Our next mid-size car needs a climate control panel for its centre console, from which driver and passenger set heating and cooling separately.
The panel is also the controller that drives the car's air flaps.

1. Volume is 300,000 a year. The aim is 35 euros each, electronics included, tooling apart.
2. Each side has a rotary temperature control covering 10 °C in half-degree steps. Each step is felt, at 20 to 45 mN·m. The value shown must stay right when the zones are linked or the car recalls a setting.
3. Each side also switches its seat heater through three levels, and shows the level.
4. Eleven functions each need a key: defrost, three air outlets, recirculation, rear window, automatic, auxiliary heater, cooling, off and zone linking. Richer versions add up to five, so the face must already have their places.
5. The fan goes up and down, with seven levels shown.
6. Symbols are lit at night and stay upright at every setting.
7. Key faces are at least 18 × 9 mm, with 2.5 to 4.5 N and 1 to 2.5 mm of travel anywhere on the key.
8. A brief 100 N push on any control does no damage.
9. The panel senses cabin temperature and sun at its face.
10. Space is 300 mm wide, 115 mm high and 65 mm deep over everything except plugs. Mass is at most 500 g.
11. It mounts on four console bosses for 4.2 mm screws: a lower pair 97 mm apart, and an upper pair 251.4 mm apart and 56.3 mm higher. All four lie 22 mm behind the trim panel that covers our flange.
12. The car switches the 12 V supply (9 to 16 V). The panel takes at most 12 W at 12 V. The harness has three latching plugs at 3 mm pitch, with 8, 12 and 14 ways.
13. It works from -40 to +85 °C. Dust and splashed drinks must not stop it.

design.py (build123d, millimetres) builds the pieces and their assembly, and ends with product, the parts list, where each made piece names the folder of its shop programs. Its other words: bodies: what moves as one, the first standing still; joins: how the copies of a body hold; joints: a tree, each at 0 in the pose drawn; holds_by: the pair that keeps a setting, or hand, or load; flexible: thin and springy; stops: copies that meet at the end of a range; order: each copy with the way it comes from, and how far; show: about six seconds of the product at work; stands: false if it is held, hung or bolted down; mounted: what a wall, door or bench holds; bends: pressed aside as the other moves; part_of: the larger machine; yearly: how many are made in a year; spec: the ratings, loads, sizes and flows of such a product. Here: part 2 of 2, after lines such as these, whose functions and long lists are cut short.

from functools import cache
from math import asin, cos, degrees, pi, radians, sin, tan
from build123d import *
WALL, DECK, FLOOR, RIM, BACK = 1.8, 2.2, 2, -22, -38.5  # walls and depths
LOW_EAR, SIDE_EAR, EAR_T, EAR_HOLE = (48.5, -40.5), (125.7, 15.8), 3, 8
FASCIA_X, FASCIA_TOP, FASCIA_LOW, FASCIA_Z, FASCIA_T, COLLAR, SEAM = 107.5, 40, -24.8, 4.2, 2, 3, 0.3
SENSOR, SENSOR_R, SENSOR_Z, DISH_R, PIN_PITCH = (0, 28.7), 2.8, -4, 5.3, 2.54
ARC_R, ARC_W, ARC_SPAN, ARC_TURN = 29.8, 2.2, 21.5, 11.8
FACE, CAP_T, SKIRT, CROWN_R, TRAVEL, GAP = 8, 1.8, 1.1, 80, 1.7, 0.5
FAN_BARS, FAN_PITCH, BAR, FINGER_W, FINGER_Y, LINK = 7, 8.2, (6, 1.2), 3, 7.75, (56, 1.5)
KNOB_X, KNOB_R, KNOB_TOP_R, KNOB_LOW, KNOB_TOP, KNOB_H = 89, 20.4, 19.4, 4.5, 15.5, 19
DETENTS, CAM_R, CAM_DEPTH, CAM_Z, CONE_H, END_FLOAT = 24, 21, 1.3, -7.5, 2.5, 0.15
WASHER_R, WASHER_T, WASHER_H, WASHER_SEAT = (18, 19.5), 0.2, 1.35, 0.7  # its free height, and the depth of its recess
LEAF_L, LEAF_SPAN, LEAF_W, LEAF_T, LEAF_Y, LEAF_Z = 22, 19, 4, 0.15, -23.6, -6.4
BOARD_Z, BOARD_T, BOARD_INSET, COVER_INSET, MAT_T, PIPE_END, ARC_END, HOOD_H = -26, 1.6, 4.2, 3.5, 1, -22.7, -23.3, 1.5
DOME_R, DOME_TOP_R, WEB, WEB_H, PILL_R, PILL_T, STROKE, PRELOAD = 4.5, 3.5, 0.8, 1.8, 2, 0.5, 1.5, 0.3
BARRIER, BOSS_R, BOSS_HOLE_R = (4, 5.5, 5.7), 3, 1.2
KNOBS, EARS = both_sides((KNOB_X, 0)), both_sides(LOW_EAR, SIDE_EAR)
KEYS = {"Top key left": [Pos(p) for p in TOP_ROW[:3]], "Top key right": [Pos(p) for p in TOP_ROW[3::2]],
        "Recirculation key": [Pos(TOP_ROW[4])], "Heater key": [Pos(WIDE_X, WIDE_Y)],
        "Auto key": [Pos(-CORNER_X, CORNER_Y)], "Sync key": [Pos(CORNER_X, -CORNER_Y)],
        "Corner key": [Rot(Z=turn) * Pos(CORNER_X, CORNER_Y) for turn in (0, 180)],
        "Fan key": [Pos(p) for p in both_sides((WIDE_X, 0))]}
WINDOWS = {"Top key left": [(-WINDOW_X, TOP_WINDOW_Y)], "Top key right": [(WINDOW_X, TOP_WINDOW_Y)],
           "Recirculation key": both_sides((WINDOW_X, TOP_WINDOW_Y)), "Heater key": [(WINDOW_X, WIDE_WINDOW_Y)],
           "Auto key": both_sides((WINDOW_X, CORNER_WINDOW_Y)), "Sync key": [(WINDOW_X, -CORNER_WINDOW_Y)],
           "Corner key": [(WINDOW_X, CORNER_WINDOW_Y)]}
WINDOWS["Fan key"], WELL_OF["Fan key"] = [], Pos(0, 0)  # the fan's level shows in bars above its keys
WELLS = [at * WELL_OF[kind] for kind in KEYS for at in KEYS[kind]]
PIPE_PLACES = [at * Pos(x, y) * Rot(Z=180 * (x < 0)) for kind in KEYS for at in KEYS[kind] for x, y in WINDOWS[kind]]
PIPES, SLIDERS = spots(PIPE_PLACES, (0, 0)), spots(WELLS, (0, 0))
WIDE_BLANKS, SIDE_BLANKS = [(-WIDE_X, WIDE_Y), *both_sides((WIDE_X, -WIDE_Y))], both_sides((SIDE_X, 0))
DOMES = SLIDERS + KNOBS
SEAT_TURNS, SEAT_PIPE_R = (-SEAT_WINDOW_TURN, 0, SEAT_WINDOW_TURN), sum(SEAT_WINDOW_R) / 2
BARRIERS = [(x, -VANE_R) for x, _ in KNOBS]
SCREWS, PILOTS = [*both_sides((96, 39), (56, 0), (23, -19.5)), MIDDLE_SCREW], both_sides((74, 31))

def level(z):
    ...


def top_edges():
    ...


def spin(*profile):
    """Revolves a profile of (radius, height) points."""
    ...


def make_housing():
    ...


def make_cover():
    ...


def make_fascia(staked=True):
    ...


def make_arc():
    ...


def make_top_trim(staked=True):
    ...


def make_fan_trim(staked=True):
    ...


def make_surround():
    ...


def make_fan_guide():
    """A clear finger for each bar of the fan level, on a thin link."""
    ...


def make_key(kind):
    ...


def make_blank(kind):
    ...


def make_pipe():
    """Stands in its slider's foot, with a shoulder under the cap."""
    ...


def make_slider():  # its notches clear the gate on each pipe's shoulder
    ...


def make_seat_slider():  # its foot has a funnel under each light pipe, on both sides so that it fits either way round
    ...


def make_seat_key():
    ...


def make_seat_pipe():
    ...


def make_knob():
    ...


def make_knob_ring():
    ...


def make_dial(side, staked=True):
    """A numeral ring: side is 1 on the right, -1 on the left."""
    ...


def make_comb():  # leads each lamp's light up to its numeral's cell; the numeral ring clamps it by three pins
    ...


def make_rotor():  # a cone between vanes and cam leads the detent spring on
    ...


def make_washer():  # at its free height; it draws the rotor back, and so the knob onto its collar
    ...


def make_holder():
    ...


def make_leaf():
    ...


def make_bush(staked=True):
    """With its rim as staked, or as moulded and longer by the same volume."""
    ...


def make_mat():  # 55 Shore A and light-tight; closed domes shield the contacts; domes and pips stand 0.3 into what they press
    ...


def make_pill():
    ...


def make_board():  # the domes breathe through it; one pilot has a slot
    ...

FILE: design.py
def make_sensor():
    with BuildPart() as part:
        add(spin((0, SENSOR_Z), (SENSOR_R + 0.7, SENSOR_Z), (SENSOR_R + 0.7, FASCIA_Z - 0.4), (SENSOR_R, FASCIA_Z - 0.4), (SENSOR_R, FASCIA_Z + FASCIA_T + 1), (0, FASCIA_Z + FASCIA_T + 1)))
        fillet(top_edges(), 1)
        for lead, end in ((0.6, BOARD_Z - BOARD_T - 1.5), (1.2, BOARD_Z)):  # leads with stand-off shoulders
            with BuildSketch(level(SENSOR_Z)), GridLocations(PIN_PITCH, PIN_PITCH, 2, 2):
                Rectangle(lead, 0.5)
            extrude(amount=end - SENSOR_Z)
    return part.part


def make_barrier():
    with BuildPart() as part:
        Box(*BARRIER, align=(Align.CENTER, Align.CENTER, Align.MIN))
        with Locations((0, 0, BARRIER[2])):
            Box(BARRIER[0], 3, 8, mode=Mode.SUBTRACT)
    return part.part


def make_screw():
    with BuildPart() as part:
        add(spin((0, -13), (0.3, -13), (1.45, -10.7), (1.45, 0), (2.75, 0), (2.75, 1.4), (1.8, 2.4), (0, 2.4)))
    return part.part

if __name__ == "__main__":
    face = Pos(0, 0, -BACK)

    def copies(piece, places, z=0, turn=Rot()):
        return [face * (at if isinstance(at, Location) else Pos(at)) * Pos(0, 0, z) * turn * piece for at in places]

    def keys(kind):
        return copies(make_key(kind), KEYS[kind])

    arc = make_arc()
    assembly = Compound(children=[
        face * make_housing(),  # Housing-1
        face * make_cover(),  # Rear cover-1
        face * make_fascia(),  # Fascia-1
        face * make_top_trim(),  # Top trim-1
        face * make_fan_trim(),  # Fan trim-1
        face * make_surround(),  # Fan surround-1
        face * Pos(0, FINGER_Y) * Rot(X=90) * make_fan_guide(),  # Fan light guide-1
        *keys("Top key left"),  # Top key left
        *keys("Top key right"),  # Top key right
        *keys("Recirculation key"),  # Recirculation key
        *keys("Heater key"),  # Heater key
        *keys("Auto key"),  # Auto key
        *keys("Sync key"),  # Sync key
        *keys("Corner key"),  # Corner key
        *keys("Fan key"),  # Fan key
        *copies(make_blank("Wide blank"), WIDE_BLANKS),  # Wide blank
        *copies(make_blank("Side blank"), SIDE_BLANKS),  # Side blank
        *copies(make_pipe(), PIPE_PLACES, turn=Rot(X=90)),  # Light pipe
        *copies(make_slider(), WELLS),  # Slider
        *copies(make_dial(-1), KNOBS[:1]),  # Left numeral ring
        *copies(make_dial(1), KNOBS[1:]),  # Right numeral ring
        *copies(make_comb(), KNOBS),  # Numeral light guide
        *copies(arc, KNOBS, turn=Rot(Z=ARC_TURN)),  # Blue arc
        *copies(arc, KNOBS, turn=Rot(Z=-ARC_TURN)),  # Red arc
        *copies(make_knob(), KNOBS),  # Knob
        *copies(make_knob_ring(), KNOBS),  # Knob ring
        *copies(make_rotor(), KNOBS),  # Rotor
        *copies(make_washer(), KNOBS, (WASHER_SEAT - END_FLOAT - WASHER_T) / 2 - DECK),  # Wave washer
        *copies(make_holder(), KNOBS),  # Knob holder
        *copies(make_leaf(), [(x, LEAF_Y) for x, _ in KNOBS], LEAF_Z + LEAF_W / 2, Rot(X=-90)),  # Detent spring
        *copies(make_seat_key(), KNOBS),  # Seat key
        *copies(make_seat_pipe(), [Pos(p) * Rot(Z=a) for p in KNOBS for a in SEAT_TURNS]),  # Seat light pipe
        *copies(make_seat_slider(), KNOBS),  # Seat slider
        *copies(make_bush(), EARS, RIM + EAR_T),  # Bush
        face * make_mat(),  # Switch mat-1
        *copies(make_pill(), DOMES, BOARD_Z + STROKE),  # Contact pill
        face * Pos(0, 0, BOARD_Z - BOARD_T) * make_board(),  # Board-1
        face * Pos(SENSOR) * make_sensor(),  # Cabin sensor-1
        *copies(make_barrier(), BARRIERS, BOARD_Z),  # Light barrier
        *copies(make_screw(), SCREWS, BOARD_Z - BOARD_T - FLOOR, Rot(X=180)),  # Screw
    ])


def made(folder, material, finish, **flags):
    return {"folder": folder, "material": material, "finish": finish, **flags}


def each(piece, count):
    return [f"{piece}-{k + 1}" for k in range(count)]


def put(names, side, travel=45):
    return {"put": names, "from": [0, 0, side], "travel": travel}


PAINT, BLACK, WHITE = "#3c3c3e paint", "#2a2a2c plastic", "white plastic"
CAPS = [cap for kind in KEYS for cap in each(kind, len(KEYS[kind]))] + each("Seat key", 2)
CAP_SLIDERS = each("Slider", 13) + each("Seat slider", 2)
pipe_names = iter(each("Light pipe", len(PIPES)) + each("Seat light pipe", 6))
CAP_PIPES = {cap: [next(pipe_names) for _ in WINDOWS.get(cap[:-2], SEAT_TURNS)] for cap in CAPS}
KEY_JOINTS = ["defrost", "windscreen", "face vents", "foot vents", "rear window", "recirculation", "heater", "auto", "sync", "cooling", "off", "fan down", "fan up", "left seat", "right seat"]
KEY_PARTS = list(zip(KEY_JOINTS, CAPS, CAP_SLIDERS, SLIDERS + KNOBS, [("Housing-1", "Housing-1")] * 13 + [(f"Knob holder-{k}", f"Knob-{k}") for k in (1, 2)]))
PIPE_SEATS = dict(zip(CAPS, CAP_SLIDERS[:13] + CAPS[13:]))
KNOB_PARTS = list(zip(("left knob", "right knob"), (1, 2), KNOBS))
BLANKS, ARCS = each("Wide blank", 3) + each("Side blank", 2), each("Blue arc", 2) + each("Red arc", 2)
DIALS = ["Left numeral ring-1", "Right numeral ring-1"]

product = {
    "name": "Dual-zone climate control panel",
    "yearly": 300000,
    "part_of": "car dashboard",
    "stands": False,
    "mounted": each("Bush", 4),
    "pieces": {
        "Housing": made("housing", "PC-ABS", "#38383b plastic"),
        "Rear cover": made("rear_cover", "PC-ABS", BLACK),
        "Fascia": made("fascia", "PC", "#06080c plastic", set=True),
        "Top trim": made("top_trim", "ABS", "chrome", set=True),
        "Fan trim": made("fan_trim", "ABS", "chrome", set=True),
        "Fan surround": made("fan_surround", "PC-ABS", "#343236 plastic"),
        # translucent PC, whose symbols and numerals are lasered through the paint
        **{kind: made(kind.lower().replace(" ", "_"), "PC", PAINT) for kind in [*KEYS, "Seat key"]},
        **{f"{side} numeral ring": made(f"{side.lower()}_numeral_ring", "PC", PAINT, set=True) for side in ("Left", "Right")},
        "Numeral light guide": made("numeral_light_guide", "PC", "clear"),
        "Wide blank": made("wide_blank", "PC-ABS", PAINT),
        "Side blank": made("side_blank", "PC-ABS", PAINT),
        "Fan light guide": made("fan_light_guide", "PC", "#4a4848 clear"),
        "Light pipe": made("light_pipe", "PC", "#6a6661 clear"),
        "Seat light pipe": made("seat_light_pipe", "PC", "#6a6661 clear"),
        # the sliders are of a light-tight white grade
        "Slider": made("slider", "acetal (POM)", WHITE),
        "Seat slider": made("seat_slider", "acetal (POM)", WHITE),
        "Blue arc": made("colour_arc", "PC", "#4f86b0 plastic"),  # translucent
        "Red arc": made("colour_arc", "PC", "#c02a28 plastic"),  # translucent
        "Knob": made("knob", "PC-ABS", BLACK),
        "Knob ring": made("knob_ring", "ABS", "chrome"),
        "Rotor": made("rotor", "acetal (POM)", BLACK),
        "Knob holder": made("knob_holder", "PC-ABS", WHITE),
        "Detent spring": made("detent_spring", "stainless spring steel 301", "stainless steel", flexible=True),
        "Bush": made("bush", "PA6", "#dedbc0 plastic", set=True),
        "Switch mat": made("switch_mat", "silicone", "dark grey rubber"),
        "Board": {"folder": "board", "material": "FR4"},
        "Contact pill": {"bought": "carbon contact pill 4 x 0.5, 100 ohm", "material": "silicone", "finish": "black rubber", "grams": 0.02},
        "Cabin sensor": {"bought": "cabin sensor, NTC 10k with sun photodiode, 4 leads", "material": "PC", "finish": "#06080c plastic", "grams": 0.6},
        "Light barrier": {"bought": "two-channel slotted light barrier 5 V, surface mount, gap 3", "material": "PBT-GF30", "finish": BLACK, "grams": 0.2},
        "Wave washer": {"bought": "wave washer 36 x 39 x 0.2, three waves, free height 1.35", "material": "stainless spring steel 301", "finish": "stainless steel", "grams": 0.3, "flexible": True},
        "Screw": {"bought": "TAPPING 2.9x13"},
    },
    "bodies": {
        "frame": ["Housing-1"],
        **{name: [cap, slider, *CAP_PIPES[cap]] for name, cap, slider, _, _ in KEY_PARTS},
        **{name: [f"Rotor-{k}", f"Knob-{k}", f"Knob ring-{k}"] for name, k, _ in KNOB_PARTS},
    },
    "joins": [
        *[[piece, "Housing-1", "stake"] for piece in ["Fascia-1", "Top trim-1", "Fan trim-1", *DIALS, *each("Bush", 4)]],
        *[[piece, "Housing-1", "snap"] for piece in [*BLANKS, "Rear cover-1"]],
        *[[cap, slider, "snap"] for cap, slider in zip(CAPS, CAP_SLIDERS)],
        *[[PIPE_SEATS[cap], pipe, "press"] for cap in CAPS for pipe in CAP_PIPES[cap]],
        *[[f"{piece}-{k}", f"Knob-{k}", "snap"] for k in (1, 2) for piece in ("Rotor", "Knob ring")],
        *[["Switch mat-1", pill, "overmould"] for pill in each("Contact pill", len(DOMES))],
        *[[part, "Board-1", "solder"] for part in ["Cabin sensor-1", *each("Light barrier", 2)]],
    ],
    "joints": [
        # the key guides run greased
        *[{"name": name, "type": "slide", "on": "frame", "moves": name, "at": [*at, -BACK], "axis": [0, 0, -1], "range": [0, TRAVEL]}
          for name, _, _, at, _ in KEY_PARTS],
        # the knobs turn without end; cam, bore, collar and washer run greased
        *[{"name": name, "type": "hinge", "on": "frame", "moves": name, "at": [*at, -BACK], "axis": [0, 0, -1], "holds_by": [f"Detent spring-{k}", f"Rotor-{k}"]}
          for name, k, at in KNOB_PARTS],
    ],
    "stops": [
        *[{"joint": name, "at": at, "between": pair} for name, cap, slider, _, (guide, stop) in KEY_PARTS for at, pair in ((0, [slider, guide]), (TRAVEL, [cap, stop]))],
    ],
    "bends": [["Switch mat-1", piece] for piece in CAP_SLIDERS]
             + [[f"{spring}-{k}", f"Rotor-{k}"] for spring in ("Detent spring", "Wave washer") for k in (1, 2)],
    "order": [
        {"put": ["Housing-1"]},
        put(each("Numeral light guide", 2), 1), put(ARCS + DIALS, 1), put(["Fascia-1"], 1), put(["Top trim-1"], 1),
        put(["Fan light guide-1"], 1), put(["Fan surround-1"], 1), put(["Fan trim-1"], 1), put(each("Bush", 4), 1),
        *[{"group": name, "steps": [{"put": [PIPE_SEATS[cap]]}, put(CAP_PIPES[cap], -1 if PIPE_SEATS[cap] == cap else 1)]} for name, cap, *_ in KEY_PARTS if CAP_PIPES[cap]],
        # from here to the screws the housing lies face down, and each piece stays in by its weight
        *[put([f"@{name}"], -1) for name in KEY_JOINTS[:11]], put(each("Slider", 13)[11:], -1),
        put(each("Wave washer", 2), -1), put(each("Rotor", 2), -1), put(each("Knob", 2), 1), put(each("Knob ring", 2), 1),
        # each detent spring is laid beside its rotor, pressed onto the cone, and slid into its seats
        {"put": each("Detent spring", 2), "path": [[0, 0, -LEAF_W - 0.4], [0, -1.5, 0], [0, 0, -30]]},
        put(each("Knob holder", 2), -1), put(each("Seat slider", 2), -1, 60),
        # the caps are pressed home while a plate backs the sliders' feet
        *[put([f"@{name}"], 1, 60) for name in KEY_JOINTS[13:]], put(CAPS[:13] + BLANKS, 1),
        # the contact pills are laid into the mat's mould
        {"group": "mat", "steps": [{"put": ["Switch mat-1"]}, put(each("Contact pill", len(DOMES)), -1)]}, put(["@mat"], -1),
        {"group": "board", "steps": [{"put": ["Board-1"]}, put(["Cabin sensor-1", *each("Light barrier", 2)], 1)]}, put(["@board"], -1),
        put(["Rear cover-1"], -1), put(each("Screw", len(SCREWS)), -1),
    ],
    "show": [
        {"move": {"auto": TRAVEL}, "seconds": 0.4}, {"light": True, "seconds": 0.3}, {"move": {"auto": 0}, "seconds": 0.3},
        {"move": {"left knob": 90, "right knob": -60}, "seconds": 1.5},
        {"move": {"fan up": TRAVEL}, "seconds": 0.4}, {"move": {"fan up": 0, "fan down": TRAVEL}, "seconds": 0.6}, {"move": {"fan down": 0}, "seconds": 0.3},
        {"move": {"left seat": TRAVEL, "defrost": TRAVEL}, "seconds": 0.5}, {"move": {"left seat": 0, "defrost": 0}, "seconds": 0.4},
        {"move": {"right seat": TRAVEL, "cooling": TRAVEL}, "seconds": 0.5}, {"move": {"right seat": 0, "cooling": 0}, "seconds": 0.4},
    ],
    "spec": {"volts": 12, "watts": 10, "grams": 452, "size": [None, None, KNOB_H - BACK],
             "loads": [{"on": piece, "newtons": 100, "way": [0, 0, -1]} for piece in ("Fan key-1", "Knob-1", "Seat key-1", "Auto key-1")]},
}
